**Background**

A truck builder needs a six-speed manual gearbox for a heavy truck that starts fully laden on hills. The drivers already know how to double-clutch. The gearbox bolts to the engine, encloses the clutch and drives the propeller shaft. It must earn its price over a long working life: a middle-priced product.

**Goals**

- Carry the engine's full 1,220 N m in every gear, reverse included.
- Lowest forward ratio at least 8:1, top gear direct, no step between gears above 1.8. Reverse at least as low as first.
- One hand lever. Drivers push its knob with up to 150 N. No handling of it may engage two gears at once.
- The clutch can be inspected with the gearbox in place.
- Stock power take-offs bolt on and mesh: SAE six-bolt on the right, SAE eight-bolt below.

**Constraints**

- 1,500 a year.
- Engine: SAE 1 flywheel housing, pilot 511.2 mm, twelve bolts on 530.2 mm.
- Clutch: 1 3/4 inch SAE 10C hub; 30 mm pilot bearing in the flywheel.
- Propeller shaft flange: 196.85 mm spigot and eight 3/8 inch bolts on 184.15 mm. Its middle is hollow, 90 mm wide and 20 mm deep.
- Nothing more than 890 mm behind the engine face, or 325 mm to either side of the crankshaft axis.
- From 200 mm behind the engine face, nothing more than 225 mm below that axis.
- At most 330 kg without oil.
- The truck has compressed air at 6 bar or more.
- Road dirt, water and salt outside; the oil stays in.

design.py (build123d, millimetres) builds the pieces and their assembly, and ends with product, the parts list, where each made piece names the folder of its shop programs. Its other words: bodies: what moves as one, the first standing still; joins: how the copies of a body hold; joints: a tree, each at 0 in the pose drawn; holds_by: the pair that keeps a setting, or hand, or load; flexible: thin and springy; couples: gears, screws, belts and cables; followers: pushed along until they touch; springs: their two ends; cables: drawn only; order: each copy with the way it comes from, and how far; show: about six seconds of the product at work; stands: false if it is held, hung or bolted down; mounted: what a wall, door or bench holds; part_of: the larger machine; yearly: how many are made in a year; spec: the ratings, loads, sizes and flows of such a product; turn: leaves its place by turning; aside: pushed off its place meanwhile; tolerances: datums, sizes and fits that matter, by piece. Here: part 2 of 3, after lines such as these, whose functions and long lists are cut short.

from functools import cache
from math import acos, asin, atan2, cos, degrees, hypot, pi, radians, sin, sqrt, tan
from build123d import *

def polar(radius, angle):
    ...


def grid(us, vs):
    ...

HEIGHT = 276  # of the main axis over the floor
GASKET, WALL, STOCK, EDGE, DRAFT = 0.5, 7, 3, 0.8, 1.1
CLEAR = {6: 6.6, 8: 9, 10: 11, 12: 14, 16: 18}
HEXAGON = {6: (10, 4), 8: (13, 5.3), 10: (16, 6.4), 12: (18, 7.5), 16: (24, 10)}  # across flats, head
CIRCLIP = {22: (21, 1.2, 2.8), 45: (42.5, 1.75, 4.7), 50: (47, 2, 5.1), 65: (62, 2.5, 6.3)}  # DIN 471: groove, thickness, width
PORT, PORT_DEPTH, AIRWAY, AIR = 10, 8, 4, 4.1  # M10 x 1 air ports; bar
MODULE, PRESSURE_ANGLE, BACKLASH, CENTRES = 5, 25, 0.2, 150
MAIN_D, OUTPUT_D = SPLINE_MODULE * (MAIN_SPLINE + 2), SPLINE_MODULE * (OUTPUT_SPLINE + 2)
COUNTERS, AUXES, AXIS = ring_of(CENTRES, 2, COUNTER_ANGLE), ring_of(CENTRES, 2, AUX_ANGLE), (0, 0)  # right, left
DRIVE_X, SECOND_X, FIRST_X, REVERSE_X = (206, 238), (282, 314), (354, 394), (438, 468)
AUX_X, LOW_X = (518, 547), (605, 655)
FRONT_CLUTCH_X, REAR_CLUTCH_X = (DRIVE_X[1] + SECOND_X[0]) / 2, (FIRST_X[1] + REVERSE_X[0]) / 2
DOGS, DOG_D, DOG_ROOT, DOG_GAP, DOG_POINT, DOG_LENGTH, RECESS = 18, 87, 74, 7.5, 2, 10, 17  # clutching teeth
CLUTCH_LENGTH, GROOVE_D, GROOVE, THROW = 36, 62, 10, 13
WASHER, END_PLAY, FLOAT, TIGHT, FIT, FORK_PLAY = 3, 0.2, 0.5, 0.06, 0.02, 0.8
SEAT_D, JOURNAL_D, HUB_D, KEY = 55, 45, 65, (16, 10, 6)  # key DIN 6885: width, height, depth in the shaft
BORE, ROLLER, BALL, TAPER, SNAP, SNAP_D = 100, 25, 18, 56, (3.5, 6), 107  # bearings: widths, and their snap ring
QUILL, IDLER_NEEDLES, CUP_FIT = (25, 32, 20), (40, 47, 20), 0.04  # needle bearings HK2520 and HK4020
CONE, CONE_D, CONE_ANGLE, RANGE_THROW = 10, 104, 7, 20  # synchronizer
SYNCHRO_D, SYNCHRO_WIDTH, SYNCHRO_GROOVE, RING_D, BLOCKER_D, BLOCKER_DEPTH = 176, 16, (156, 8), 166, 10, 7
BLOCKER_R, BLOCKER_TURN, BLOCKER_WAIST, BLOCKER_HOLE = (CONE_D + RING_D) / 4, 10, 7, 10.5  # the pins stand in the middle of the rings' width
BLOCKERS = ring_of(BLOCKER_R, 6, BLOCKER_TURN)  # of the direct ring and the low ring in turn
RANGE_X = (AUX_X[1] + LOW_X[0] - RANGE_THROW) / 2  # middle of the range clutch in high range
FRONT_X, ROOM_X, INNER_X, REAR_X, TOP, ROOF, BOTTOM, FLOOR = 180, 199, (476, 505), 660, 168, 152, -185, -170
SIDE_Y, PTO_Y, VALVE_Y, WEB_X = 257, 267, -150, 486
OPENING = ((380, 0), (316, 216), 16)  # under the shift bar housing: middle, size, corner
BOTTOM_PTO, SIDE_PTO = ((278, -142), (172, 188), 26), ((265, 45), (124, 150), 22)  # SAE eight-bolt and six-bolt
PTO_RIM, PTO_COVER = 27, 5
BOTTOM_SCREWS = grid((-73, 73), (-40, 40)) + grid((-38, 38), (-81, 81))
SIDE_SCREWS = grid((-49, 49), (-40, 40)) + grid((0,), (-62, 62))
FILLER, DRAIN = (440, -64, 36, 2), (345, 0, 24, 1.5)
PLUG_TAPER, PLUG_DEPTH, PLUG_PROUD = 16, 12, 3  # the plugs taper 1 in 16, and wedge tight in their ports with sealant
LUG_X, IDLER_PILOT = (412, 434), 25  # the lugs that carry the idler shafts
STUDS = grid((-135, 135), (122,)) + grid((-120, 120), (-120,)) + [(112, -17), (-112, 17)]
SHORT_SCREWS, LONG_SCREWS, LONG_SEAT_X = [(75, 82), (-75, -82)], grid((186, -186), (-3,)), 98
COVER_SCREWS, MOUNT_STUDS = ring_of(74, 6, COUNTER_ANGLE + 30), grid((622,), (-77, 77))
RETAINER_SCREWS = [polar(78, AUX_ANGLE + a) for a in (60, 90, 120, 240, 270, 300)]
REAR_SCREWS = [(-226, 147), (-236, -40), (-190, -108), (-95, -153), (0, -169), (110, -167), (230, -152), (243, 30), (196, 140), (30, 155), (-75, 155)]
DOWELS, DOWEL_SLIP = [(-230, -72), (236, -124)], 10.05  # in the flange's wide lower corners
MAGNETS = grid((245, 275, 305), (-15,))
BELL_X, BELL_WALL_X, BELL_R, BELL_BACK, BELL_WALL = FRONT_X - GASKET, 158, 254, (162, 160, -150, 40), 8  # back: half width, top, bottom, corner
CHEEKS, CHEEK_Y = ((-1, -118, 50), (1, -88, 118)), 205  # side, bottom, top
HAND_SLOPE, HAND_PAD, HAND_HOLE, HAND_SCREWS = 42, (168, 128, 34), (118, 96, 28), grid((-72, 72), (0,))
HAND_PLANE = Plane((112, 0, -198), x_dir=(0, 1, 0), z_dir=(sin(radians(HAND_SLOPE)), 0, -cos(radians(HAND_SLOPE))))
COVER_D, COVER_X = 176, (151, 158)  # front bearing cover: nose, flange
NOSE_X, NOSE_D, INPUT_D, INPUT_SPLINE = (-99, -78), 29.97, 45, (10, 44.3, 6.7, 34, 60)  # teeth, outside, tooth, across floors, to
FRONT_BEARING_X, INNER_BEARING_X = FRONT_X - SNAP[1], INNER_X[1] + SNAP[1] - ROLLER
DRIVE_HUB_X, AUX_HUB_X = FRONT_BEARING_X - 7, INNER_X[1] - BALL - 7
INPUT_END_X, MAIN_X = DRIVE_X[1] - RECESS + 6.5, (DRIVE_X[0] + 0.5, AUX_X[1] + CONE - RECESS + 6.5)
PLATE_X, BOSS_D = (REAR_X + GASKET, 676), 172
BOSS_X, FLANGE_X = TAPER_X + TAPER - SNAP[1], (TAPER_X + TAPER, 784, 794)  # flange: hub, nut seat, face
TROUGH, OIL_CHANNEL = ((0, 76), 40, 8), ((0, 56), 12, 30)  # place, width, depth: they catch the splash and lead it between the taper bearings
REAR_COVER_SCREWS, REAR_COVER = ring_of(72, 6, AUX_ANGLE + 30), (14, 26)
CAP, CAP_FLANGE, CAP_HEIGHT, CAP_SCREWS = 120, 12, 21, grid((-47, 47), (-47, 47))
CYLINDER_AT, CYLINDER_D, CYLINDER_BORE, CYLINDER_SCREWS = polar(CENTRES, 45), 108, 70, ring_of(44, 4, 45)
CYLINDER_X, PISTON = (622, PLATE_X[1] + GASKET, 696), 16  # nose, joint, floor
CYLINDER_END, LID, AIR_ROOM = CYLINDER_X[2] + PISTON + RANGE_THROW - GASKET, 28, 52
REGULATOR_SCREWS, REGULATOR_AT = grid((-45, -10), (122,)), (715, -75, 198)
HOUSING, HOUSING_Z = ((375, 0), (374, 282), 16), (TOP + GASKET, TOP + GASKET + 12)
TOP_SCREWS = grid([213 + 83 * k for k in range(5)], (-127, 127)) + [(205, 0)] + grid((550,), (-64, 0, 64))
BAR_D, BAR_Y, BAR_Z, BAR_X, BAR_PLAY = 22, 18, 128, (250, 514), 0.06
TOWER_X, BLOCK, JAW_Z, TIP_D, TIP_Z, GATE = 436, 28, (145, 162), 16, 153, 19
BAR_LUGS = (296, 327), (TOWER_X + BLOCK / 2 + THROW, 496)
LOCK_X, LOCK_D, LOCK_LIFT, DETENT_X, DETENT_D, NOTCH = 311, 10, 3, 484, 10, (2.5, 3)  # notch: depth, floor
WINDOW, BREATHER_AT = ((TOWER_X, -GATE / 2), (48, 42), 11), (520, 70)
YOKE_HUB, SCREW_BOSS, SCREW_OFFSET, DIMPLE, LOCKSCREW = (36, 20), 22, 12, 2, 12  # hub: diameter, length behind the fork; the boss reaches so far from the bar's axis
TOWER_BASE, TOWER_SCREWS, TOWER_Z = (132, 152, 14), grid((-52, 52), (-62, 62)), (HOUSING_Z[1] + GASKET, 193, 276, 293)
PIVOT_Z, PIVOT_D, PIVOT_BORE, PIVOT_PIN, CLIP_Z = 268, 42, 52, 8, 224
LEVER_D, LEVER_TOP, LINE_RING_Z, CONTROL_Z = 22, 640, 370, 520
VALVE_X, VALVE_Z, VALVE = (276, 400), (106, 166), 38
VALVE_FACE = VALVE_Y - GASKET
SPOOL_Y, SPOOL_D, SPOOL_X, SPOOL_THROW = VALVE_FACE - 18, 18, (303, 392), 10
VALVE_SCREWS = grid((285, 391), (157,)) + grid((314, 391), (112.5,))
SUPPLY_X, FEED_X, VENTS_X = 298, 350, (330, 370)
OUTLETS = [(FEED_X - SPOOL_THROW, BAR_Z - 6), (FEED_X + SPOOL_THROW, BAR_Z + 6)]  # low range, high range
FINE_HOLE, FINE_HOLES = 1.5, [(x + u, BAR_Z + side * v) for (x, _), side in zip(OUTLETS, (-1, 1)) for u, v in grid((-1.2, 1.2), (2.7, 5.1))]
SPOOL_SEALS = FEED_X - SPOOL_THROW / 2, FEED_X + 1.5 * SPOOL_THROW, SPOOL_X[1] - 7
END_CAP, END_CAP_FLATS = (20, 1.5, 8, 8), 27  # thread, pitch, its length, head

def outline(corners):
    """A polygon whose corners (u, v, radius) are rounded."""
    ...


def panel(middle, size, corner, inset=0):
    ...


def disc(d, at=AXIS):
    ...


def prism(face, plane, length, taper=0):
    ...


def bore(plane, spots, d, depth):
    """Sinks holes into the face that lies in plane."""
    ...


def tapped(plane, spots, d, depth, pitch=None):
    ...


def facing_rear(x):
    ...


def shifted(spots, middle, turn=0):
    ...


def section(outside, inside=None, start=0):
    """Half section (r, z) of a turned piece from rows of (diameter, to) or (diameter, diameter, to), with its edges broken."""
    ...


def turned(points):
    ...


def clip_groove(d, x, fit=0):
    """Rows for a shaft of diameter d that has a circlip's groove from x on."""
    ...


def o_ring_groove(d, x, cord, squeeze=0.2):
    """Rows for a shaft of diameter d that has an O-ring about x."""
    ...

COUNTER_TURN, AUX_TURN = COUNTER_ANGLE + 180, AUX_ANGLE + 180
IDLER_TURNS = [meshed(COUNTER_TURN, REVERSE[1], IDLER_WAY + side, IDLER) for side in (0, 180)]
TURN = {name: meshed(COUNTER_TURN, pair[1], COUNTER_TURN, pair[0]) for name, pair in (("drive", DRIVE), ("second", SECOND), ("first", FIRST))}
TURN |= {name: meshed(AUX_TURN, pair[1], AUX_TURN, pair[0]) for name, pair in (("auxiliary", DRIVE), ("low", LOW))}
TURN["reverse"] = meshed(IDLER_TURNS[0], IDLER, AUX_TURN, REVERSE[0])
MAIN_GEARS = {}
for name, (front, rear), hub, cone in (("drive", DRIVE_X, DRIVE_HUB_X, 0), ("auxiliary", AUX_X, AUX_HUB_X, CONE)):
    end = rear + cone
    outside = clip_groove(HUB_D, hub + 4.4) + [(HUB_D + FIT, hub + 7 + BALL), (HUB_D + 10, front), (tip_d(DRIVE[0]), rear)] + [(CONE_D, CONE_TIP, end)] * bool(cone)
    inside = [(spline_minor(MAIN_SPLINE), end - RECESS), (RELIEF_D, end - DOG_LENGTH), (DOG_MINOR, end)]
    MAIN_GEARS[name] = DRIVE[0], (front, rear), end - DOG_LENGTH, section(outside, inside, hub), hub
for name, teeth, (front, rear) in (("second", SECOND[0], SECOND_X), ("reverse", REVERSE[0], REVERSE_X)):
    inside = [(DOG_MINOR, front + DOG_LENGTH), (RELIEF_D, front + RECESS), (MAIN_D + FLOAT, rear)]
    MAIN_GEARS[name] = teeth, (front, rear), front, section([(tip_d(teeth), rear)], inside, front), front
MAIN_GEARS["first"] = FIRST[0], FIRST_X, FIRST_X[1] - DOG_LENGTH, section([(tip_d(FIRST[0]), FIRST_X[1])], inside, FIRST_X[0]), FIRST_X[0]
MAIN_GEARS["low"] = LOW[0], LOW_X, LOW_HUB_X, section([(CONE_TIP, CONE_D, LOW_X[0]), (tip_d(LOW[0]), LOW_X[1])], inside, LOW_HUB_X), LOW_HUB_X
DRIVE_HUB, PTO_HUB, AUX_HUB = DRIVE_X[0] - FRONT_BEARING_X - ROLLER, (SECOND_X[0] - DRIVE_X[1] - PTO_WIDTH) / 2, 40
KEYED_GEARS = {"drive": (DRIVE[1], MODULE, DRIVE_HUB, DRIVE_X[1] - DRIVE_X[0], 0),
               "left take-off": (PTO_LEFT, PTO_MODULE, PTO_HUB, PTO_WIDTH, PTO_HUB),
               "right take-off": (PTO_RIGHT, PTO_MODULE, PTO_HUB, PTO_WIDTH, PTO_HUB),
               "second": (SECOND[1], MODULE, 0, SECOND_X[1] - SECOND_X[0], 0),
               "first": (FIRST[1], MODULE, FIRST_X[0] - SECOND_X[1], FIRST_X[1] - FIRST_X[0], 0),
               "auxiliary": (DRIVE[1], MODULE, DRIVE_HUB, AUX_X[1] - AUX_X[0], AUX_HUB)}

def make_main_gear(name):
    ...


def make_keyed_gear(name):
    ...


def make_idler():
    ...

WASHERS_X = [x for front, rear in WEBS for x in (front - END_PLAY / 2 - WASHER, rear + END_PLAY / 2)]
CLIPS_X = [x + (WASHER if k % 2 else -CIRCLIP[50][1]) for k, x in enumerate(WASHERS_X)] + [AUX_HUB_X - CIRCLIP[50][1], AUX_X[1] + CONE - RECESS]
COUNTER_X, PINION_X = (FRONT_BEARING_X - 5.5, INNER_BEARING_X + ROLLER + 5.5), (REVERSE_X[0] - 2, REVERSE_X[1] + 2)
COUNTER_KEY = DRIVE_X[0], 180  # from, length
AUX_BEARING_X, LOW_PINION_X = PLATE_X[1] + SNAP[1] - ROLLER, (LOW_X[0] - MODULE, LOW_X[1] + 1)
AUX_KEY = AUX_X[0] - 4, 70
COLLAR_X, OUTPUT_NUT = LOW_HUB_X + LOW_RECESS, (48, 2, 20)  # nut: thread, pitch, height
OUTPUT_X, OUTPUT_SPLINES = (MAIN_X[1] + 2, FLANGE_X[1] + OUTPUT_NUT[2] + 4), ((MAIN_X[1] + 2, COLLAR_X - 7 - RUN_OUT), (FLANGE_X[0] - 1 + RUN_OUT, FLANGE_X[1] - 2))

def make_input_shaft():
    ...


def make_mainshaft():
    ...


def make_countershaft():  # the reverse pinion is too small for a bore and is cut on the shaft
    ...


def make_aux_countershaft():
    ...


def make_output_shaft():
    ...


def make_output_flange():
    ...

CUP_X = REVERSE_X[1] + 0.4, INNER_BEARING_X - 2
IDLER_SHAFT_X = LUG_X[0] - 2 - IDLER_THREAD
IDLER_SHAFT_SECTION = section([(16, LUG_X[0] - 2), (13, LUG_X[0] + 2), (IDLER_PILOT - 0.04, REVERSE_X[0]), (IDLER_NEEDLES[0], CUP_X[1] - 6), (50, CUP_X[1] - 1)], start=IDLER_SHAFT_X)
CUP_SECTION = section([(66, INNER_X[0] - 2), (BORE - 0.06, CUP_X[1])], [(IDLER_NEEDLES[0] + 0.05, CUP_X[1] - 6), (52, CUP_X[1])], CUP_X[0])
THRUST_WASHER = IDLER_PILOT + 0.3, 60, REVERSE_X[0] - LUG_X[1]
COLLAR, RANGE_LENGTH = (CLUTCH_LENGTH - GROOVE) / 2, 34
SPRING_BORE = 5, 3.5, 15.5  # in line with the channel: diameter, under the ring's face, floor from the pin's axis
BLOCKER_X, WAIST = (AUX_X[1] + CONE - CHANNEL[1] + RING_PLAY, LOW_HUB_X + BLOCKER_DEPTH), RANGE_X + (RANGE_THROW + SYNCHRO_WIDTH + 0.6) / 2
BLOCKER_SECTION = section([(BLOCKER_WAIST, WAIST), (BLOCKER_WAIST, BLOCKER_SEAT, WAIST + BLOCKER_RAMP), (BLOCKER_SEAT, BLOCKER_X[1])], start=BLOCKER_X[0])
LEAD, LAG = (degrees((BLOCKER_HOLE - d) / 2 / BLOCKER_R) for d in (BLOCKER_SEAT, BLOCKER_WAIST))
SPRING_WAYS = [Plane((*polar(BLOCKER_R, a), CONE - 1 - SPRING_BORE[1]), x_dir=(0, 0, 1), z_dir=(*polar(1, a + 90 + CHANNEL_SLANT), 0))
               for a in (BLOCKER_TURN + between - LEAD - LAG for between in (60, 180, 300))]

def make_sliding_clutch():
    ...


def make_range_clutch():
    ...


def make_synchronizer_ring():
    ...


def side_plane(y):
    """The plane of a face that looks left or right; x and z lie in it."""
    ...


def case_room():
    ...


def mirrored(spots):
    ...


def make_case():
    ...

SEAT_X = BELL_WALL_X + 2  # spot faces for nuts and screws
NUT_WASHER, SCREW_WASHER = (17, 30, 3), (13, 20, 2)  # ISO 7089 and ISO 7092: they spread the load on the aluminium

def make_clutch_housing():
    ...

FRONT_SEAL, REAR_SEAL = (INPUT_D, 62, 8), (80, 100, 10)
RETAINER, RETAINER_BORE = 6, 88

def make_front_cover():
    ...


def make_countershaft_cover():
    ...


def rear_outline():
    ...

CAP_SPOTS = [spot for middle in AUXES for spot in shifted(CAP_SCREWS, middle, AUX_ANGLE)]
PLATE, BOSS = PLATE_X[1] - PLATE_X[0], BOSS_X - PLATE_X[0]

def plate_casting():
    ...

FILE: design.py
def make_rear_plate():
    back, boss = Plane.XY.offset(PLATE), Plane.XY.offset(BOSS)
    with BuildPart() as plate:
        add(plate_casting())
        split(bisect_by=Plane.XY)
        split(bisect_by=boss, keep=Keep.BOTTOM)
        with BuildSketch(back):
            Circle(2 * SIDE_Y)
            Circle(BOSS_D / 2 + 2, mode=Mode.SUBTRACT)
        extrude(amount=STOCK, mode=Mode.SUBTRACT)
        bore(boss, [AXIS, *AUXES], BORE, BOSS)
        bore(Plane.XY.offset(TROUGH[2]), TROUGH[:1], *TROUGH[1:])
        with BuildSketch():
            SlotCenterPoint((0, BORE / 2), *OIL_CHANNEL[:2])
        extrude(amount=OIL_CHANNEL[2], mode=Mode.SUBTRACT)
        tapped(boss, REAR_COVER_SCREWS, 10, 18)
        for spots, d in ((REAR_SCREWS, CLEAR[10]), (DOWELS, DOWEL_SLIP), (CAP_SPOTS + REGULATOR_SCREWS, 10), (shifted(CYLINDER_SCREWS, CYLINDER_AT), 8), ([CYLINDER_AT], 38)):
            bore(back, spots, d, PLATE)
    return plate.part


def flat(face, holes, thickness=GASKET, window=None):
    """A gasket or a flat cover: holes is a list of (spots, diameter)."""
    with BuildPart() as sheet:
        with BuildSketch():
            add(face)
            if window:
                add(window, mode=Mode.SUBTRACT)
            for spots, d in holes:
                with Locations(*spots):
                    Circle(d / 2, mode=Mode.SUBTRACT)
        extrude(amount=thickness)
    return sheet.part


def make_hand_hole_cover():
    with BuildSketch() as slot:
        with Locations((0, -12)):
            SlotOverall(58, 15, rotation=90)
    return flat(panel(AXIS, HAND_PAD[:2], HAND_PAD[2], 1), [(HAND_SCREWS, CLEAR[8])], 2, slot.sketch)


def make_take_off_cover(opening, screws):
    return flat(panel(AXIS, *opening[1:]), [(screws, CLEAR[10])], PTO_COVER)


def make_retainer():
    return flat(disc(COVER_D + 4), [([AXIS], RETAINER_BORE), (RETAINER_SCREWS, CLEAR[10])], RETAINER)


def make_gasket(name):
    if name == "front":
        with BuildSketch() as back:
            add(panel((0, sum(BELL_BACK[1:3]) / 2), (2 * BELL_BACK[0] - 4, BELL_BACK[1] - BELL_BACK[2] - 8), BELL_BACK[3]))
            add([disc(2 * (CHEEK_Y - COUNTERS[0][0]), spot) for spot in COUNTERS] + [disc(34, spot) for spot in LONG_SCREWS])
        return flat(back.sketch, [([AXIS], SNAP_D + 10), (COUNTERS, SNAP_D + 2), (COVER_SCREWS, CLEAR[10]), (STUDS, CLEAR[16]), (SHORT_SCREWS + LONG_SCREWS, CLEAR[12])])
    if name == "rear":
        window = Plane.YZ.to_local_coords(case_room().intersect(facing_rear(REAR_X)).faces()[0]).moved(Pos(0, 0, -REAR_X))
        return flat(rear_outline(), [(REAR_SCREWS + DOWELS, CLEAR[10])], window=window)
    if name == "top":
        return flat(panel(*HOUSING), [(TOP_SCREWS, CLEAR[10])], window=panel(*OPENING))
    if name == "tower":
        return flat(panel(AXIS, TOWER_BASE[:2], TOWER_BASE[2]), [(TOWER_SCREWS, CLEAR[10]), ([AXIS], 80), (grid((DETENT_X - TOWER_X,), (-BAR_Y, BAR_Y)), DETENT_D + 2)])
    if name in ("bottom", "side"):
        opening, screws = (BOTTOM_PTO, BOTTOM_SCREWS) if name == "bottom" else (SIDE_PTO, SIDE_SCREWS)
        return flat(panel(AXIS, *opening[1:]), [(screws, CLEAR[10])], window=panel(AXIS, *opening[1:], PTO_RIM))
    if name == "cap":
        return flat(panel(AXIS, (CAP, CAP), 13), [([AXIS], SNAP_D + 2), (CAP_SCREWS, CLEAR[10])])
    if name == "output":
        return flat(disc(BOSS_D), [([AXIS], SNAP_D + 2), (REAR_COVER_SCREWS, CLEAR[10])])
    if name == "cylinder":
        return flat(disc(CYLINDER_D), [([AXIS], CYLINDER_BORE), (CYLINDER_SCREWS, CLEAR[8])])
    face = outline([(x, z, 3) for x, z in zip(VALVE_X + VALVE_X[::-1], sorted(VALVE_Z * 2))])
    return flat(face, [(VALVE_SCREWS, CLEAR[6]), ([(LOCK_X, BAR_Z)], LOCK_D + 1)])


# ---------------------------------------------------------------- shift bar housing, tower and lever
LUG_WIDE, LUG_LOW, ISLAND = 72, BAR_Z - 17, (OPENING[1][0] - 14, OPENING[1][1] - 14)  # the island stays as cast
DETENTS = grid((DETENT_X,), (BAR_Y, -BAR_Y))


@cache
def housing_casting():
    low = HOUSING_Z[0] - STOCK
    with BuildPart() as housing:
        add(prism(panel(*HOUSING), Plane.XY.offset(HOUSING_Z[1] + STOCK), low - HOUSING_Z[1] - STOCK, 1.5))
        for front, rear in BAR_LUGS:
            with BuildSketch(Plane.XY.offset(LUG_LOW)):
                with Locations(((front + rear) / 2, 0)):
                    RectangleRounded(rear - front + 3, LUG_WIDE, 5)
        extrude(amount=low - LUG_LOW, taper=-1.5)
    return housing.part


def make_shift_bar_housing():
    top = Plane.XY.offset(HOUSING_Z[1])
    with BuildPart() as housing:
        add(housing_casting())
        split(bisect_by=top, keep=Keep.BOTTOM)
        with BuildSketch(Plane.XY.offset(HOUSING_Z[0])):
            add(panel(*HOUSING, inset=-5))
            with Locations(OPENING[0]):
                Rectangle(*ISLAND, mode=Mode.SUBTRACT)
        extrude(amount=-STOCK, mode=Mode.SUBTRACT)
        with BuildSketch(Plane.XY.offset(HOUSING_Z[0] - STOCK)):  # the faces of the lugs are the stops
            with Locations(*[(x + 5 * way, 0) for lug in BAR_LUGS for x, way in zip(lug, (-1, 1))]):
                Rectangle(10, 2 * LUG_WIDE)
        extrude(amount=LUG_LOW - TOP, mode=Mode.SUBTRACT)
        bore(facing_rear(BAR_LUGS[1][1]), grid((-BAR_Y, BAR_Y), (BAR_Z,)), BAR_D, BAR_LUGS[1][1] - BAR_LUGS[0][0])
        bore(side_plane(-LUG_WIDE), [(LOCK_X, BAR_Z)], LOCK_D, LUG_WIDE + BAR_Y)
        bore(top, DETENTS, DETENT_D + 0.2, HOUSING_Z[1] - BAR_Z)
        bore(top, TOP_SCREWS, CLEAR[10], 15)
        bore(top, shifted(TOWER_SCREWS, (TOWER_X, 0)) + [BREATHER_AT], 10, 15)
        add(prism(panel(*WINDOW), top, -15), mode=Mode.SUBTRACT)
    return housing.part


SEAT_Z = PIVOT_Z + PIVOT_D / 2 / sin(radians(45))  # where the cone of the ball's seat would end
TOWER_MOUTH, TOWER_CLIP = 35, (55, 2, 4.7)  # bore circlip DIN 472: groove, thickness, width
TOWER_ROOM = [(0, TOWER_Z[0] - 30), (39, TOWER_Z[0] - 30), (41, TOWER_Z[0] - STOCK), (38, TOWER_Z[1] + 11), (23, CLIP_Z - 6), (18, PIVOT_Z, 4), (0, PIVOT_Z)]  # the core


@cache
def tower_casting():
    base, foot, shoulder, top = TOWER_Z
    with BuildPart() as tower:
        add(prism(panel(AXIS, TOWER_BASE[:2], TOWER_BASE[2]), Plane.XY.offset(base - STOCK), foot - base + STOCK, 2))
        with BuildSketch(Plane.XZ):
            add(outline([(0, foot), (62, foot), (55, foot + 5, 8), (45, foot + 38, 150), (38, shoulder - 1, 4), (32.5, shoulder + 1, 2), (32, top + STOCK), (0, top + STOCK)]))
        revolve(axis=Axis.Z)
        add(turned(TOWER_ROOM), mode=Mode.SUBTRACT)
    return tower.part


SOCKET_R, SOCKET_Z, CLIP_TOP = PIVOT_D / 2 + 0.1, PIVOT_Z - 9, CLIP_Z + TOWER_CLIP[1] + 0.15  # the socket round the ball takes the lever's side load
TOWER_BORE = [(PIVOT_BORE / 2, CLIP_Z - 15), (PIVOT_BORE / 2, CLIP_Z), (TOWER_CLIP[0] / 2, CLIP_Z), (TOWER_CLIP[0] / 2, CLIP_TOP), (PIVOT_BORE / 2, CLIP_TOP), (PIVOT_BORE / 2, SOCKET_Z),
              (SOCKET_R, SOCKET_Z), (SOCKET_R, SEAT_Z - SOCKET_R), (TOWER_MOUTH / 2 - 4, SEAT_Z - TOWER_MOUTH / 2 + 4), (TOWER_MOUTH / 2 - 4, SEAT_Z - TOWER_MOUTH / 2 + 5), (TOWER_MOUTH / 2 - 2, TOWER_Z[3])]


def make_tower():
    with BuildPart() as tower:
        add(tower_casting())
        split(bisect_by=Plane.XY.offset(TOWER_Z[0]))
        split(bisect_by=Plane.XY.offset(TOWER_Z[3]), keep=Keep.BOTTOM)
        add(turned([(0, TOWER_BORE[0][1]), *TOWER_BORE, (0, TOWER_Z[3])]), mode=Mode.SUBTRACT)
        bore(Plane.XY.offset(TOWER_Z[1]), TOWER_SCREWS, CLEAR[10], 15)
        bore(side_plane(50), [(0, PIVOT_Z)], PIVOT_PIN - FIT, 30)
    return tower.part


LEVER_NECK, FINGER_D, KNOB_THREAD = 18, 12, (12, 18)
PIN_SLOT = PIVOT_PIN + 0.2, PIVOT_D / 2 - 6  # width, floor


KNOB_Z = LEVER_TOP - KNOB_THREAD[1]
LEVER_END = section([(LEVER_D, KNOB_Z), (KNOB_THREAD[0] - 2.6, KNOB_Z + 4), (KNOB_THREAD[0], LEVER_TOP)], start=KNOB_Z - 10)

def lever_forging(top):
    with BuildPart() as lever:
        add(turned([(0, TIP_Z), (FINGER_D / 2, TIP_Z), (FINGER_D / 2, TIP_Z + 15), (LEVER_NECK / 2, CLIP_Z), (LEVER_NECK / 2, TOWER_Z[3] + 6), (LEVER_D / 2, TOWER_Z[3] + 12),
                    (LEVER_D / 2, top - 2.5), (0, top)]))
        for z, d in ((TIP_Z, TIP_D), (PIVOT_Z, PIVOT_D)):
            with Locations((0, 0, z)):
                Sphere(d / 2)
    return lever.part


def make_lever():
    with BuildPart() as lever:
        add(lever_forging(KNOB_Z - 5))
        add(Pos(0, 0, KNOB_Z - 10) * turned(LEVER_END))
        with Locations((0, PIN_SLOT[1], PIVOT_Z)):  # the pivot pin runs in this slot
            Box(PIN_SLOT[0], PIVOT_D, PIVOT_D, align=(Align.CENTER, Align.MIN, Align.CENTER), mode=Mode.SUBTRACT)
    return lever.part


PIVOT_WASHER = 36, PIVOT_BORE - 1, 3
PIVOT_WASHER_SECTION = [(PIVOT_WASHER[0] / 2, 0), (PIVOT_WASHER[1] / 2, 0), (PIVOT_WASHER[1] / 2, PIVOT_WASHER[2]), (PIVOT_WASHER[0] / 2, PIVOT_WASHER[2])]
PIVOT_SPRING_Z = CLIP_Z + TOWER_CLIP[1] + PIVOT_WASHER[2], PIVOT_Z - sqrt(PIVOT_D**2 - PIVOT_WASHER[0] ** 2) / 2 - PIVOT_WASHER[2]


BOOT_R, BOOT_WALL, BOOT_NECK, BOOT_Z = 41.5, 3, LEVER_D - 1.2, (24, 59)  # a dome about the pivot


def make_boot():
    with BuildPart() as boot:
        Sphere(BOOT_R + BOOT_WALL)
        Cone(LEVER_D / 2 + 4, LEVER_D / 2 + 2, BOOT_Z[1], align=(Align.CENTER, Align.CENTER, Align.MIN))
        Sphere(BOOT_R, mode=Mode.SUBTRACT)
        Cylinder(BOOT_NECK / 2, 2 * BOOT_Z[1], mode=Mode.SUBTRACT)
        split(bisect_by=Plane.XY.offset(BOOT_Z[0]))
    return boot.part


# ---------------------------------------------------------------- bars, yokes and blocks
def notch(x, depth, floor):
    """Rows for a vee groove about x in a shift bar."""
    full, low = BAR_D - BAR_PLAY, BAR_D - 2 * depth
    return [(full, x - floor / 2 - depth), (full, low, x - floor / 2), (low, x + floor / 2), (low, full, x + floor / 2 + depth)]


BAR_CLIP_X = BAR_LUGS[1][1] + THROW
BAR_SECTION = section([*notch(LOCK_X, LOCK_LIFT, 5), *[row for k in (-1, 0, 1) for row in notch(DETENT_X + k * THROW, *NOTCH)],
                       *clip_groove(BAR_D, BAR_CLIP_X, -BAR_PLAY), (BAR_D - BAR_PLAY, BAR_X[1])], start=BAR_X[0])
DIMPLES_X = FRONT_CLUTCH_X + SCREW_OFFSET, REAR_CLUTCH_X - SCREW_OFFSET, TOWER_X
THROUGH_PIN = 4, BAR_D - LOCK_LIFT
RANGE_BAR_X, PISTON_SEAT = (RANGE_X - 8, CYLINDER_X[2] + PISTON + 17), 14
RANGE_SEAL_X, PISTON_X = CYLINDER_X[2] - 18 - RANGE_THROW, CYLINDER_X[2] + PISTON / 2
RANGE_BAR_SECTION = section([*o_ring_groove(BAR_D - BAR_PLAY, RANGE_SEAL_X, 2.5), (BAR_D - BAR_PLAY, CYLINDER_X[2]), *o_ring_groove(PISTON_SEAT - BAR_PLAY, PISTON_X - 2, 1.5),
                             (PISTON_SEAT - BAR_PLAY, CYLINDER_X[2] + PISTON - 3), (9.4, CYLINDER_X[2] + PISTON + 0.5), (12, RANGE_BAR_X[1])], start=RANGE_BAR_X[0])
PISTON_SECTION = section([*o_ring_groove(CYLINDER_BORE - 0.1, PISTON / 2, 3.5), (CYLINDER_BORE - 0.1, PISTON)], [(PISTON_SEAT, PISTON)])
YOKES = {"shift": ((BAR_Y, BAR_Z), GROOVE_D, GROOVE), "range": ((0, CENTRES), *SYNCHRO_GROOVE)}  # hub, groove diameter and width
RIBS = {"shift": (46, DOG_D, 46, 11), "range": (103, SYNCHRO_D, 21, 14)}  # outer radius of the fork, collar that the rib clears, where it begins, thickness


def make_bar(points, start, dimples, cross=None):
    with BuildPart() as bar:
        add(turned(points))
        side = Plane((BAR_D / 2, 0, -start), x_dir=(0, 1, 0), z_dir=(1, 0, 0))
        bore(side, grid((0,), dimples), 8.5, DIMPLE)
        if cross:
            bore(side, [(0, cross)], THROUGH_PIN[0] + 0.1, BAR_D)
    return bar.part


@cache
def yoke_forging(name):
    (y, z), groove_d, groove = YOKES[name]
    outer, collar, begin, rib = RIBS[name]
    inner, web, hub = groove_d / 2 + 1.5, groove - 3, YOKE_HUB[0] / 2
    with BuildPart() as yoke:
        with BuildSketch() as arms:
            foot = polar(outer - 1, 45)
            Polygon(foot, (y + hub - 1, z), (y - hub + 1, z), (-foot[0], foot[1]), align=None)
            Circle(outer)
            Circle(inner, mode=Mode.SUBTRACT)
            split(bisect_by=Plane.XZ.offset(12), keep=Keep.BOTTOM)
            fillet(arms.vertices().filter_by(lambda v: v.Y < 0), 4)
            fillet(arms.vertices().filter_by(lambda v: 0 < v.Y < outer), 12)
        extrude(amount=web / 2, taper=7)
        with BuildSketch():
            offset(arms.sketch, -1, mode=Mode.ADD)
            Circle(collar / 2 + 1.5, mode=Mode.SUBTRACT)
            split(bisect_by=Plane.XZ.offset(-begin), keep=Keep.BOTTOM)
        extrude(amount=rib / 2, taper=7)
        with BuildSketch():
            with Locations(*grid((-inner - 6.5, inner + 6.5), (1,))):
                SlotOverall(20, 11, rotation=90)
        extrude(amount=(groove - FORK_PLAY) / 2 + 0.3, taper=7)
        mirror(about=Plane.XY)
        for length in (YOKE_HUB[1], -rib / 2):
            with BuildSketch():
                with Locations((y + (SCREW_BOSS - hub) / 2, z)):
                    SlotOverall(SCREW_BOSS + hub, 2 * hub)
            extrude(amount=length, taper=5)
    return yoke.part


def make_yoke(name):
    (y, z), groove_d, groove = YOKES[name]
    with BuildPart() as yoke:
        add(yoke_forging(name))
        with Locations(*[(0, 0, way * ((groove - FORK_PLAY) / 2 + 1)) for way in (-1, 1)]):
            Box(2 * groove_d, 40, 2, mode=Mode.SUBTRACT)
        bore(Plane.XY.offset(YOKE_HUB[1]), [(y, z)], BAR_D, 2 * YOKE_HUB[1])
        bore(Plane((y + SCREW_BOSS, z, SCREW_OFFSET), z_dir=(1, 0, 0)), [AXIS], 8, SCREW_BOSS)
    return yoke.part


def block_outline(reach):
    """Across the bar; the jaws reach so far toward the other bar."""
    low, high = (z - BAR_Z for z in JAW_Z)
    step = [(-reach, high, 2), (-reach, low, 2), (-14.5, low, 6)] if reach > 14.5 else [(-reach, high, 2), (-reach, low + 4, 6), (-14.5, low - 6, 6)]
    return outline([(SCREW_BOSS, -15, 8), (SCREW_BOSS, high, 2), *step, (-14.5, -15, 8)])


BLOCK_REACH = BAR_Y + TIP_D / 2 + 0.5, BAR_Y - GATE + TIP_D / 2 + 0.5  # second and third, first and reverse
JAW_FLOOR = TIP_Z - TIP_D / 2 - 1.5 - BAR_Z


def make_block(reach):
    with BuildPart() as block:
        add(prism(block_outline(reach), Plane.XY.offset(-BLOCK / 2), BLOCK))
        with Locations((0, JAW_FLOOR)):
            Box(4 * reach + 40, 30, TIP_D + FORK_PLAY, align=(Align.CENTER, Align.MIN, Align.CENTER), mode=Mode.SUBTRACT)
        bore(Plane.XY.offset(BLOCK / 2), [AXIS], BAR_D, BLOCK)
        bore(Plane.YZ.offset(SCREW_BOSS), [AXIS], 8, SCREW_BOSS)
    return block.part


# The interlock pin lies between the bars; the through pin passes the far bar's push on to the actuating pin, which locks the air valve in gear.
WAIST_R = BAR_D / 2 - LOCK_LIFT
INTERLOCK = 2 * BAR_Y - BAR_D + LOCK_LIFT
PIN_D, PIN_TIP, PIN_SHOULDER, PIN_CLEAR = LOCK_D - 0.06, 4, 112, 0.8  # clear of the spool in neutral
PIN_LENGTH = -BAR_Y - WAIST_R - SPOOL_Y - SPOOL_D / 2 - PIN_CLEAR
INTERLOCK_SECTION = section([(PIN_D - 2 * LOCK_LIFT, PIN_D, LOCK_LIFT), (PIN_D, INTERLOCK - LOCK_LIFT), (PIN_D, PIN_D - 2 * LOCK_LIFT, INTERLOCK)])
THROUGH_SECTION = section([(THROUGH_PIN[0] - 2, THROUGH_PIN[0], 1), (THROUGH_PIN[0], THROUGH_PIN[1] - 1), (THROUGH_PIN[0], THROUGH_PIN[0] - 2, THROUGH_PIN[1])])
ACTUATING_SECTION = section([(PIN_D - 2 * LOCK_LIFT + 0.6, PIN_D, LOCK_LIFT - 0.3), (PIN_D, PIN_SHOULDER), (PIN_TIP, PIN_LENGTH)])

# ---------------------------------------------------------------- air valve
VALVE_OUT, SPOOL_FLOOR, PIN_SEAT = VALVE_FACE - VALVE, SPOOL_X[0] - SPOOL_THROW, 5
LAND, SPOOL_RING = SPOOL_D - 0.08, (2, 0.15)  # cord and squeeze: light, so that the spring returns the spool
LOCK_GROOVES = [row for x in (LOCK_X, LOCK_X + SPOOL_THROW) for row in ((LAND, x - 3.5), (9, x + 3.5))] + [(LAND, VENTS_X[0] - AIRWAY / 2)]  # the last land parts the case's oil from the vent
SPOOL_SECTION = section([*LOCK_GROOVES, (9, SPOOL_SEALS[0] - 3.5), *o_ring_groove(LAND, SPOOL_SEALS[0], *SPOOL_RING), (LAND, SPOOL_SEALS[0] + 3),
                         (9, SPOOL_SEALS[1] - 3), *o_ring_groove(LAND, SPOOL_SEALS[1], *SPOOL_RING), (LAND, SPOOL_SEALS[1] + 3), (9, SPOOL_SEALS[2] - 4), *o_ring_groove(LAND, SPOOL_SEALS[2], *SPOOL_RING),
                         (LAND, SPOOL_X[1])], start=SPOOL_X[0])
SPRING_FLOOR, SPRING_POCKET = VALVE_X[0] + 3, 14
END_CAP_SECTION = section([(END_CAP[0], END_CAP[2] - 2.5), (END_CAP[0] - 2.2, END_CAP[2]), (30, END_CAP[2] + END_CAP[3])], [(AIRWAY, END_CAP[2] + END_CAP[3])])
GALLERY = [(SUPPLY_X, VALVE_Z[0] + 9.5), (SUPPLY_X, BAR_Z + 14), (FEED_X, BAR_Z + 14), (FEED_X, BAR_Z)]  # supply groove in the joint face


def make_valve_body():  # the holes that the O-rings cross have their edges rounded with a ball hone; drawn sharp
    joint, out = side_plane(-VALVE_FACE).offset(2 * VALVE_FACE), side_plane(VALVE_OUT)
    end, bottom = Plane((VALVE_X[1], SPOOL_Y, BAR_Z), z_dir=(1, 0, 0)), Plane((0, 0, VALVE_Z[0]), x_dir=(1, 0, 0), z_dir=(0, 0, -1))
    with BuildPart() as body:
        add(prism(outline([(x, z, 4) for x, z in zip(VALVE_X + VALVE_X[::-1], sorted(VALVE_Z * 2))]), out, -VALVE))
        bore(end, [AXIS], SPOOL_D, VALVE_X[1] - SPOOL_FLOOR)
        bore(end, [AXIS], SPRING_POCKET, VALVE_X[1] - SPRING_FLOOR)
        tapped(end, [AXIS], END_CAP[0], END_CAP[2] + 2, END_CAP[1])
        bore(out, VALVE_SCREWS, CLEAR[6], VALVE)
        tapped(out, OUTLETS, PORT, PORT_DEPTH, 1)
        bore(out, FINE_HOLES, FINE_HOLE, SPOOL_Y - VALVE_OUT)
        tapped(bottom, [(SUPPLY_X, -VALVE_FACE + 9)], PORT, PORT_DEPTH + 1, 1)
        bore(bottom, grid(VENTS_X, (-SPOOL_Y,)), AIRWAY, BAR_Z - VALVE_Z[0])
        bore(joint, mirrored([(LOCK_X, BAR_Z)]), LOCK_D + 0.5, PIN_SEAT)
        bore(joint, mirrored([(LOCK_X, BAR_Z)]), PIN_TIP + 1, VALVE_FACE - SPOOL_Y)
        bore(joint, mirrored(GALLERY[-1:]), AIRWAY, VALVE_FACE - SPOOL_Y)
        bore(joint, mirrored(GALLERY[:1]), AIRWAY, 9)
        with BuildSketch(joint):
            for a, b in zip(mirrored(GALLERY), mirrored(GALLERY[1:])):
                SlotCenterPoint(((a[0] + b[0]) / 2, (a[1] + b[1]) / 2), b, AIRWAY + 1)
        extrude(amount=-3, mode=Mode.SUBTRACT)
    return body.part


def make_end_cap():
    with BuildPart() as cap:
        add(turned(END_CAP_SECTION))
        with BuildSketch(Plane.XY.offset(END_CAP[2])):
            Circle(20)
            RegularPolygon(END_CAP_FLATS / 2, 6, major_radius=False, mode=Mode.SUBTRACT)
        extrude(amount=END_CAP[3], mode=Mode.SUBTRACT)
        tapped(Plane.XY.offset(END_CAP[2] + END_CAP[3]), [AXIS], PORT, PORT_DEPTH + 1, 1)
    return cap.part


# ---------------------------------------------------------------- springs and bought parts
BALL_Z = BAR_Z + BAR_D / 2 - NOTCH[0] - NOTCH[1] / 2 + DETENT_D / 2 * sqrt(2)
DETENT_SPRING_Z = BALL_Z + sqrt((DETENT_D / 2) ** 2 - 3.2**2)
PIN_Y = -BAR_Y - WAIST_R
SPRINGS = {  # wire, outside, active coils, free length, fitted length
    "Lever spring": (4, 48, 2.5, 48, PIVOT_SPRING_Z[1] - PIVOT_SPRING_Z[0]),
    "Detent spring": (1.5, 9.4, 12, 43, TOWER_Z[0] - DETENT_SPRING_Z),
    "Synchronizer spring": (0.7, 4.6, 7, 15, SPRING_BORE[2] - BLOCKER_WAIST / 2),
    "Pin spring": (1.1, 9.5, 7, 27, PIN_Y - PIN_SHOULDER - VALVE_FACE + PIN_SEAT),
    "Spool spring": (1.25, 13.5, 6.5, 42.5, SPOOL_X[0] - SPRING_FLOOR)}
UP = Align.CENTER, Align.CENTER, Align.MIN


def tube(inside, outside, length):
    with BuildPart() as piece:
        Cylinder(outside / 2, length, align=UP)
        if inside:
            Cylinder(inside / 2, length, align=UP, mode=Mode.SUBTRACT)
    return piece.part


def make_spring(name):
    wire, outside, _, _, fitted = SPRINGS[name]
    return tube(outside - 2 * wire, outside, fitted)


def make_nut(d, across, height):
    with BuildPart() as nut:
        with BuildSketch():
            RegularPolygon(across / 2, 6, major_radius=False)
        extrude(amount=height)
        add(turned([(d / 2, 0), (across / 2, 0), (0.6 * across, height / 5), (0.6 * across, 0.8 * height), (across / 2, height), (d / 2, height)]), mode=Mode.INTERSECT)
    return nut.part


def make_screw(d, length, head=True):
    with BuildPart() as screw:
        add(turned([(0, 0), (d / 2, 0), (d / 2, 0.6 - length), (d / 2 - 0.6, -length), (0, -length)]))
        if head:
            add(make_nut(0, *HEXAGON[d]))
    return screw.part


def make_plug(d, square, height):
    """A pipe plug: its taper thread binds where it has the diameter d, in the port's mouth."""
    top, tip = (d + z / PLUG_TAPER for z in (PLUG_PROUD, -PLUG_DEPTH))
    with BuildPart() as plug:
        add(turned([(0, PLUG_PROUD), (top / 2, PLUG_PROUD), (tip / 2, -PLUG_DEPTH), (0, -PLUG_DEPTH)]))
        with Locations(Location((0, 0, PLUG_PROUD), 30)):
            Box(square, square, height, align=UP)
        fillet(plug.edges().group_by(Axis.Z)[-1], 1.5)
    return plug.part


def make_circlip(groove, thickness, width, inside=False):
    with BuildPart() as clip:
        with BuildSketch():
            with Locations((0, 0.2 * width * (not inside))):
                Circle(groove / 2 + 0.8 * width * (not inside))
            with Locations((0, -0.2 * width * inside)):
                Circle(groove / 2 - 0.8 * width * inside, mode=Mode.SUBTRACT)
            Rectangle(1.2 * width, groove, align=(Align.CENTER, Align.MAX), mode=Mode.SUBTRACT)
        extrude(amount=thickness)
    return clip.part


def make_bearing(bore_d, width):
    """Inner and outer ring; the outer one carries its rollers or balls and a snap ring near z = 0."""
    race, rim, out, snap = bore_d / 2 + 5, BORE / 2 - 6, BORE / 2, SNAP_D / 2
    outer = [(race + 0.05, 2), (rim, 2), (rim, 0), (out, 0), (out, SNAP[0]), (snap, SNAP[0]), (snap, SNAP[1]), (out, SNAP[1]), (out, width), (rim, width), (rim, width - 2), (race + 0.05, width - 2)]
    ribs = [(race + 1.5, 0), (race + 1.5, 1.95), (race, 1.95), (race, width - 1.95), (race + 1.5, width - 1.95), (race + 1.5, width)]
    return turned([(bore_d / 2, 1), (bore_d / 2 + 1, 0), *ribs, (bore_d / 2 + 1, width), (bore_d / 2, width - 1)]), turned(outer)


def make_needle_bearing(bore_d, outside, width):
    """The needles in their cage, and the drawn cup."""
    lip, out = bore_d / 2 + 0.6, outside / 2
    cup = [(lip, 0), (out, 0), (out, width), (lip, width), (lip, width - 1), (out - 1, width - 1), (out - 1, 1), (lip, 1)]
    return Pos(0, 0, 1.1) * tube(bore_d, outside - 2.04, width - 2.2), turned(cup)


def make_seal(shaft, outside, width):
    r, out = shaft / 2, outside / 2
    return turned([(out, 0), (out, width), (out - 2, width), (out - 2, 2.5), (r + 3, 2.5), (r + 3, width - 1), (r, 0.72 * width), (r + 2, 2.5), (r + 2, 0)])


def make_o_ring(bore_d, cord):
    with BuildPart() as ring:
        Torus((bore_d + cord) / 2, cord / 2)
    return ring.part


def make_key(length):
    with BuildPart() as key:
        with BuildSketch(Plane.YZ.offset(SEAT_D / 2 - KEY[2])):
            with Locations((0, length / 2)):
                SlotOverall(length, KEY[0], rotation=90)
        extrude(amount=KEY[1])
    return key.part


NECK, HOSE_TAIL, LINE_TAIL = 12, 62, 24  # fittings: from the port's face to the tails, and their lengths
TAILS = {HOSE_TAIL: [(10, 16), (15, 25), (11, 30), (15.5, HOSE_TAIL)], LINE_TAIL: [(9, 13), (11, LINE_TAIL)]}


def make_fitting(*tails):
    """A brass elbow or tee: the first tail points along +X, the second the other way."""
    with BuildPart() as fitting:
        add(turned([(0, -7), (PORT / 2, -7), (PORT / 2, 0), (6.5, 0), (6.5, NECK + 4.5), (5, NECK + 6), (0, NECK + 6)]))
        for way, tail in zip((1, -1), tails):
            plane = Plane((0, 0, NECK), z_dir=(way, 0, 0))
            add(plane * turned(section(TAILS[tail])))
            bore(plane.offset(tail), [AXIS], AIRWAY, tail)
        bore(Plane.XY.offset(NECK + 2), [AXIS], AIRWAY, NECK + 9)
    return fitting.part


def make_knob():
    with BuildPart() as knob:
        with Locations((0, 0, 21)):
            Sphere(25)
        split(bisect_by=Plane.XY)
        Cylinder(KNOB_THREAD[0] / 2, 22, align=UP, mode=Mode.SUBTRACT)
    return knob.part


BUTTON_AT, BUTTON_THROW = (-30, 0), 10


def make_control_valve():
    with BuildPart() as valve:
        add(prism(panel(BUTTON_AT, (34, 26), 11), Plane.XY, 50))
        add(prism(disc(LEVER_D + 6), Plane.XY.offset(15), 20))
        bore(Plane.XY.offset(50), [AXIS], LEVER_D, 50)
        bore(Plane.XY.offset(50), [BUTTON_AT], 8.1, 30)
    return valve.part


def make_button():
    return turned(section([(8, 60), (14, 78), (14, 22, 86), (22, 90)], start=20 + BUTTON_THROW))


def make_regulator():
    """Filter and regulator on their bracket, in place behind the rear plate."""
    x, y, z = REGULATOR_AT
    with BuildPart() as unit:
        add(prism(outline([(0, 112, 3), (0, 150, 3), (-40, z + 14, 3), (-56, z + 14, 3), (-56, 112, 3)]), facing_rear(PLATE_X[1]), 4))
        add(prism(outline([(x - 38, y - 20, 4), (x + 12, y - 20, 4), (x + 12, y + 22, 4), (x - 38, y + 22, 4)]), Plane.XY.offset(z - 19), 38))
        add(Plane((x - 72, y, z), z_dir=(1, 0, 0)) * turned(section([(24, 36, 18), (46, 28), (34, 35)])))
        add(Pos(x + 4, y, z - 89) * turned(section([(22, 38, 12), (38, 64), (44, 71)])))
        bore(facing_rear(PLATE_X[1] + 4), REGULATOR_SCREWS, CLEAR[10], 4)
    return unit.part


# ---------------------------------------------------------------- assembly
def point(x, y, z):
    return [x, y, z + HEIGHT]


def along(x, spot=AXIS, turn=0, way=1):
    """Lays a piece's Z along the main axis; its X stands at turn from +y toward +z."""
    return Location(Plane(point(x, *spot), x_dir=(0, *polar(1, turn)), z_dir=(way, 0, 0)))


def upright(x, y, z, way=1):
    return Location(Plane(point(x, y, z), x_dir=(1, 0, 0), z_dir=(0, 0, way)))


def across(x, y, z, way=-1, turn=0):
    u, v = polar(1, turn)
    return Location(Plane(point(x, y, z), x_dir=(u, 0, v), z_dir=(0, way, 0)))


LEVEL = upright(0, 0, 0)
BEARINGS = [(FRONT_BEARING_X, spot, 1) for spot in COUNTERS] + [(INNER_BEARING_X + ROLLER, spot, -1) for spot in COUNTERS + AUXES] + [(AUX_BEARING_X + ROLLER, spot, -1) for spot in AUXES]
HUB_BEARINGS = [(FRONT_BEARING_X, AXIS, 1), (INNER_X[1], AXIS, -1)]

IDLER_NEEDLES_X = sum(REVERSE_X) / 2 - IDLER_NEEDLES[2] / 2
HAND, REAR_COVER_X, LID_X = LEVEL * Location(HAND_PLANE), BOSS_X + GASKET, CYLINDER_END + GASKET
PORT_Z, END_PORT_X = CYLINDER_AT[1] + CYLINDER_D / 2 - 1, VALVE_X[1] + END_CAP[3]
DIRECT_RING = along(AUX_X[1] + 1, turn=LEAD)
SPRING_ENDS = [[DIRECT_RING * way.offset(s).location for s in (BLOCKER_WAIST / 2, SPRING_BORE[2])] for way in SPRING_WAYS]  # on the low ring's pin, in the direct ring
OUTLET_TURNS, TEE_Y = (-14, 0), VALVE_FACE - 9

if __name__ == "__main__":
    bolt, short_bolt, stud, nut = make_screw(10, 30), make_screw(10, 20), make_screw(16, 60, False), make_nut(16, 24, 14.8)
    countershaft, aux_countershaft, idler, sliding_clutch, ring = make_countershaft(), make_aux_countershaft(), make_idler(), make_sliding_clutch(), make_synchronizer_ring()
    keyed = {name: make_keyed_gear(name) for name in KEYED_GEARS}
    main = {name: along(row[4], turn=TURN[name]) * make_main_gear(name) for name, row in MAIN_GEARS.items()}
    roller, ball, taper = make_bearing(JOURNAL_D, ROLLER), make_bearing(HUB_D, BALL), make_bearing(HUB_D, TAPER)
    quill, needles = make_needle_bearing(*QUILL), make_needle_bearing(*IDLER_NEEDLES)
    clip = {d: make_circlip(*sizes) for d, sizes in CIRCLIP.items()}
    bar, yoke, elbow = make_bar(BAR_SECTION, BAR_X[0], DIMPLES_X, LOCK_X), make_yoke("shift"), make_fitting(HOSE_TAIL)
    set_screw, cap, cap_gasket, cylinder_gasket = make_screw(8, LOCKSCREW, False), make_countershaft_cover(), make_gasket("cap"), make_gasket("cylinder")
    grub = BAR_D / 2 - DIMPLE + LOCKSCREW
    assembly = Compound(children=[
        LEVEL * make_case(),  # Case-1
        LEVEL * make_clutch_housing(),  # Clutch housing-1
        HAND * make_hand_hole_cover(),  # Hand hole cover-1
        *[HAND * Pos(*spot, 2) * make_screw(8, 16) for spot in HAND_SCREWS],  # Hand hole screw, thread lock
        along(BELL_X) * make_gasket("front"),  # Front gasket-1
        *[along(FRONT_X - 40, spot, way=-1) * stud for spot in STUDS],  # Stud, thread lock
        *[upright(*spot, TOP + 36) * stud for spot in MOUNT_STUDS],  # Stud, thread lock
        *[along(SEAT_X, spot, way=-1) * tube(*NUT_WASHER) for spot in STUDS],  # Nut washer
        *[along(x, spot, way=-1) * tube(*SCREW_WASHER) for x, spots in ((SEAT_X, SHORT_SCREWS), (LONG_SEAT_X, LONG_SCREWS)) for spot in spots],  # Screw washer
        *[along(SEAT_X - NUT_WASHER[2], spot, way=-1) * nut for spot in STUDS],  # Nut
        *[upright(*spot, TOP) * nut for spot in MOUNT_STUDS],  # Nut
        *[along(SEAT_X - SCREW_WASHER[2], spot, way=-1) * make_screw(12, 40) for spot in SHORT_SCREWS],  # Clutch housing screw, thread lock
        *[along(LONG_SEAT_X - SCREW_WASHER[2], spot, way=-1) * make_screw(12, 100) for spot in LONG_SCREWS],  # Long screw, thread lock
        along(COVER_X[0]) * make_front_cover(),  # Front bearing cover-1
        along(COVER_X[0] + 2.5) * make_seal(*FRONT_SEAL),  # Input seal-1
        *[along(COVER_X[1], spot, way=-1) * make_screw(10, 35) for spot in COVER_SCREWS],  # Front cover screw, thread lock
        upright(*BOTTOM_PTO[0], BOTTOM, -1) * make_gasket("bottom"),  # Bottom gasket-1
        upright(*BOTTOM_PTO[0], BOTTOM - GASKET, -1) * make_take_off_cover(BOTTOM_PTO, BOTTOM_SCREWS),  # Bottom cover-1
        *[upright(*spot, BOTTOM - GASKET - PTO_COVER, -1) * short_bolt for spot in shifted(BOTTOM_SCREWS, BOTTOM_PTO[0])],  # Short screw, thread lock
        across(SIDE_PTO[0][0], PTO_Y, SIDE_PTO[0][1], 1) * make_gasket("side"),  # Side gasket-1
        across(SIDE_PTO[0][0], PTO_Y + GASKET, SIDE_PTO[0][1], 1) * make_take_off_cover(SIDE_PTO, SIDE_SCREWS),  # Side cover-1
        *[across(x, PTO_Y + GASKET + PTO_COVER, z, 1) * short_bolt for x, z in shifted(SIDE_SCREWS, SIDE_PTO[0])],  # Short screw, thread lock
        across(FILLER[0], -SIDE_Y - 3, FILLER[1]) * make_plug(FILLER[2], 24, 15),  # Filler plug-1
        upright(*DRAIN[:2], BOTTOM, -1) * make_plug(DRAIN[2], 16, 10),  # Drain plug-1
        *[upright(*spot, FLOOR) * tube(0, 25, 5) for spot in MAGNETS],  # Magnet
        # front section
        along(NOSE_X[0]) * make_input_shaft(),  # Input shaft-1
        main["drive"],  # Drive gear-1
        main["second"],  # Second gear-1
        main["first"],  # First gear-1
        main["reverse"],  # Reverse gear-1
        main["auxiliary"],  # Auxiliary drive gear-1
        main["low"],  # Low gear-1
        *[along(x, spot, way=way) * ball[0] for x, spot, way in HUB_BEARINGS],  # Ball bearing inner
        *[along(x, spot, way=way) * ball[1] for x, spot, way in HUB_BEARINGS],  # Ball bearing outer
        *[along(x + 4.5) * clip[HUB_D] for x in (DRIVE_HUB_X, AUX_HUB_X)],  # Hub circlip
        along(MAIN_X[0]) * make_mainshaft(),  # Mainshaft-1
        along(MAIN_X[0] + 0.5) * quill[0],  # Quill needles-1
        along(MAIN_X[0] + 0.5) * quill[1],  # Quill cup-1
        *[along(x) * tube(MAIN_D + 0.1, 62, WASHER) for x in WASHERS_X],  # Gear washer
        *[along(x) * clip[MAIN_D] for x in CLIPS_X + [DRIVE_X[1] - RECESS]],  # Mainshaft circlip
        *[along(x - CLUTCH_LENGTH / 2) * sliding_clutch for x in (FRONT_CLUTCH_X, REAR_CLUTCH_X)],  # Sliding clutch
        *[along(COUNTER_X[0], spot, COUNTER_TURN) * countershaft for spot in COUNTERS],  # Countershaft
        *[along(COUNTER_KEY[0], spot, COUNTER_TURN) * make_key(COUNTER_KEY[1]) for spot in COUNTERS],  # Long key
        *[along(DRIVE_X[0] - DRIVE_HUB, spot, COUNTER_TURN) * keyed["drive"] for spot in COUNTERS],  # Countershaft drive gear
        along(DRIVE_X[1], COUNTERS[0], COUNTER_TURN) * keyed["right take-off"],  # Right take-off gear-1
        along(DRIVE_X[1], COUNTERS[1], COUNTER_TURN) * keyed["left take-off"],  # Left take-off gear-1
        *[along(SECOND_X[0], spot, COUNTER_TURN) * keyed["second"] for spot in COUNTERS],  # Countershaft second gear
        *[along(SECOND_X[1], spot, COUNTER_TURN) * keyed["first"] for spot in COUNTERS],  # Countershaft first gear
        *[along(x, spot, way=way) * roller[0] for x, spot, way in BEARINGS],  # Roller bearing inner
        *[along(x, spot, way=way) * roller[1] for x, spot, way in BEARINGS],  # Roller bearing outer
        *[along(x, spot, way=-way) * clip[JOURNAL_D] for x, spot, way in BEARINGS[:4] + BEARINGS[6:]],  # Journal circlip
        *[along(REVERSE_X[0], spot, turn) * idler for spot, turn in zip(AUXES, IDLER_TURNS)],  # Reverse idler
        *[along(IDLER_NEEDLES_X, spot) * needles[0] for spot in AUXES],  # Idler needles
        *[along(IDLER_NEEDLES_X, spot) * needles[1] for spot in AUXES],  # Idler cup
        *[along(IDLER_SHAFT_X, spot) * turned(IDLER_SHAFT_SECTION) for spot in AUXES],  # Idler shaft
        *[along(LUG_X[1], spot) * tube(*THRUST_WASHER) for spot in AUXES],  # Thrust washer
        *[along(CUP_X[0], spot) * turned(CUP_SECTION) for spot in AUXES],  # Cup washer
        *[along(LUG_X[0], spot, way=-1) * tube(17, 40, 6) for spot in AUXES],  # Idler washer
        *[along(LUG_X[0] - 6, spot, way=-1) * make_nut(16, 24, 19.6) for spot in AUXES],  # Idler lock nut
        # auxiliary section
        along(INNER_X[1]) * make_retainer(),  # Bearing retainer-1
        *[along(INNER_X[1] + RETAINER, spot) * short_bolt for spot in RETAINER_SCREWS],  # Short screw, thread lock
        *[along(INNER_BEARING_X, spot, AUX_TURN) * aux_countershaft for spot in AUXES],  # Auxiliary countershaft
        *[along(AUX_KEY[0], spot, AUX_TURN) * make_key(AUX_KEY[1]) for spot in AUXES],  # Short key
        *[along(AUX_X[0] - DRIVE_HUB, spot, AUX_TURN) * keyed["auxiliary"] for spot in AUXES],  # Auxiliary countershaft gear
        along(OUTPUT_X[0]) * make_output_shaft(),  # Output shaft-1
        along(RANGE_X - RANGE_LENGTH / 2) * make_range_clutch(),  # Range clutch-1
        DIRECT_RING * ring,  # Synchronizer ring-1
        along(LOW_X[0] - 1, turn=2 * BLOCKER_TURN + 60 - LAG, way=-1) * ring,  # Synchronizer ring-2
        *[along(BLOCKER_X[0], spot) * turned(BLOCKER_SECTION) for spot in shifted(BLOCKERS[1::2], AXIS, -LAG)],  # Blocker pin
        *[along(AUX_X[1] + LOW_X[0] - BLOCKER_X[0], spot, way=-1) * turned(BLOCKER_SECTION) for spot in shifted(BLOCKERS[::2], AXIS, LEAD)],  # Blocker pin
        *[place * make_spring("Synchronizer spring") for place, _ in SPRING_ENDS],  # Synchronizer spring
        along(LOW_X[1] + END_PLAY) * tube(HUB_D + 0.1, 85, 3.5),  # Low gear washer-1
        along(FLANGE_X[0], way=-1) * taper[0],  # Taper bearing cones-1
        along(FLANGE_X[0], way=-1) * taper[1],  # Taper bearing cups-1
        along(FLANGE_X[0]) * make_output_flange(),  # Output flange-1
        along(FLANGE_X[1]) * make_nut(OUTPUT_NUT[0], 70, OUTPUT_NUT[2]),  # Output lock nut-1
        along(REAR_X) * make_gasket("rear"),  # Rear gasket-1
        along(PLATE_X[0]) * make_rear_plate(),  # Rear plate-1
        *[along(REAR_X - 14, spot) * tube(0, 10, 28) for spot in DOWELS],  # Dowel
        *[along(PLATE_X[1], spot) * bolt for spot in REAR_SCREWS],  # Screw, thread lock
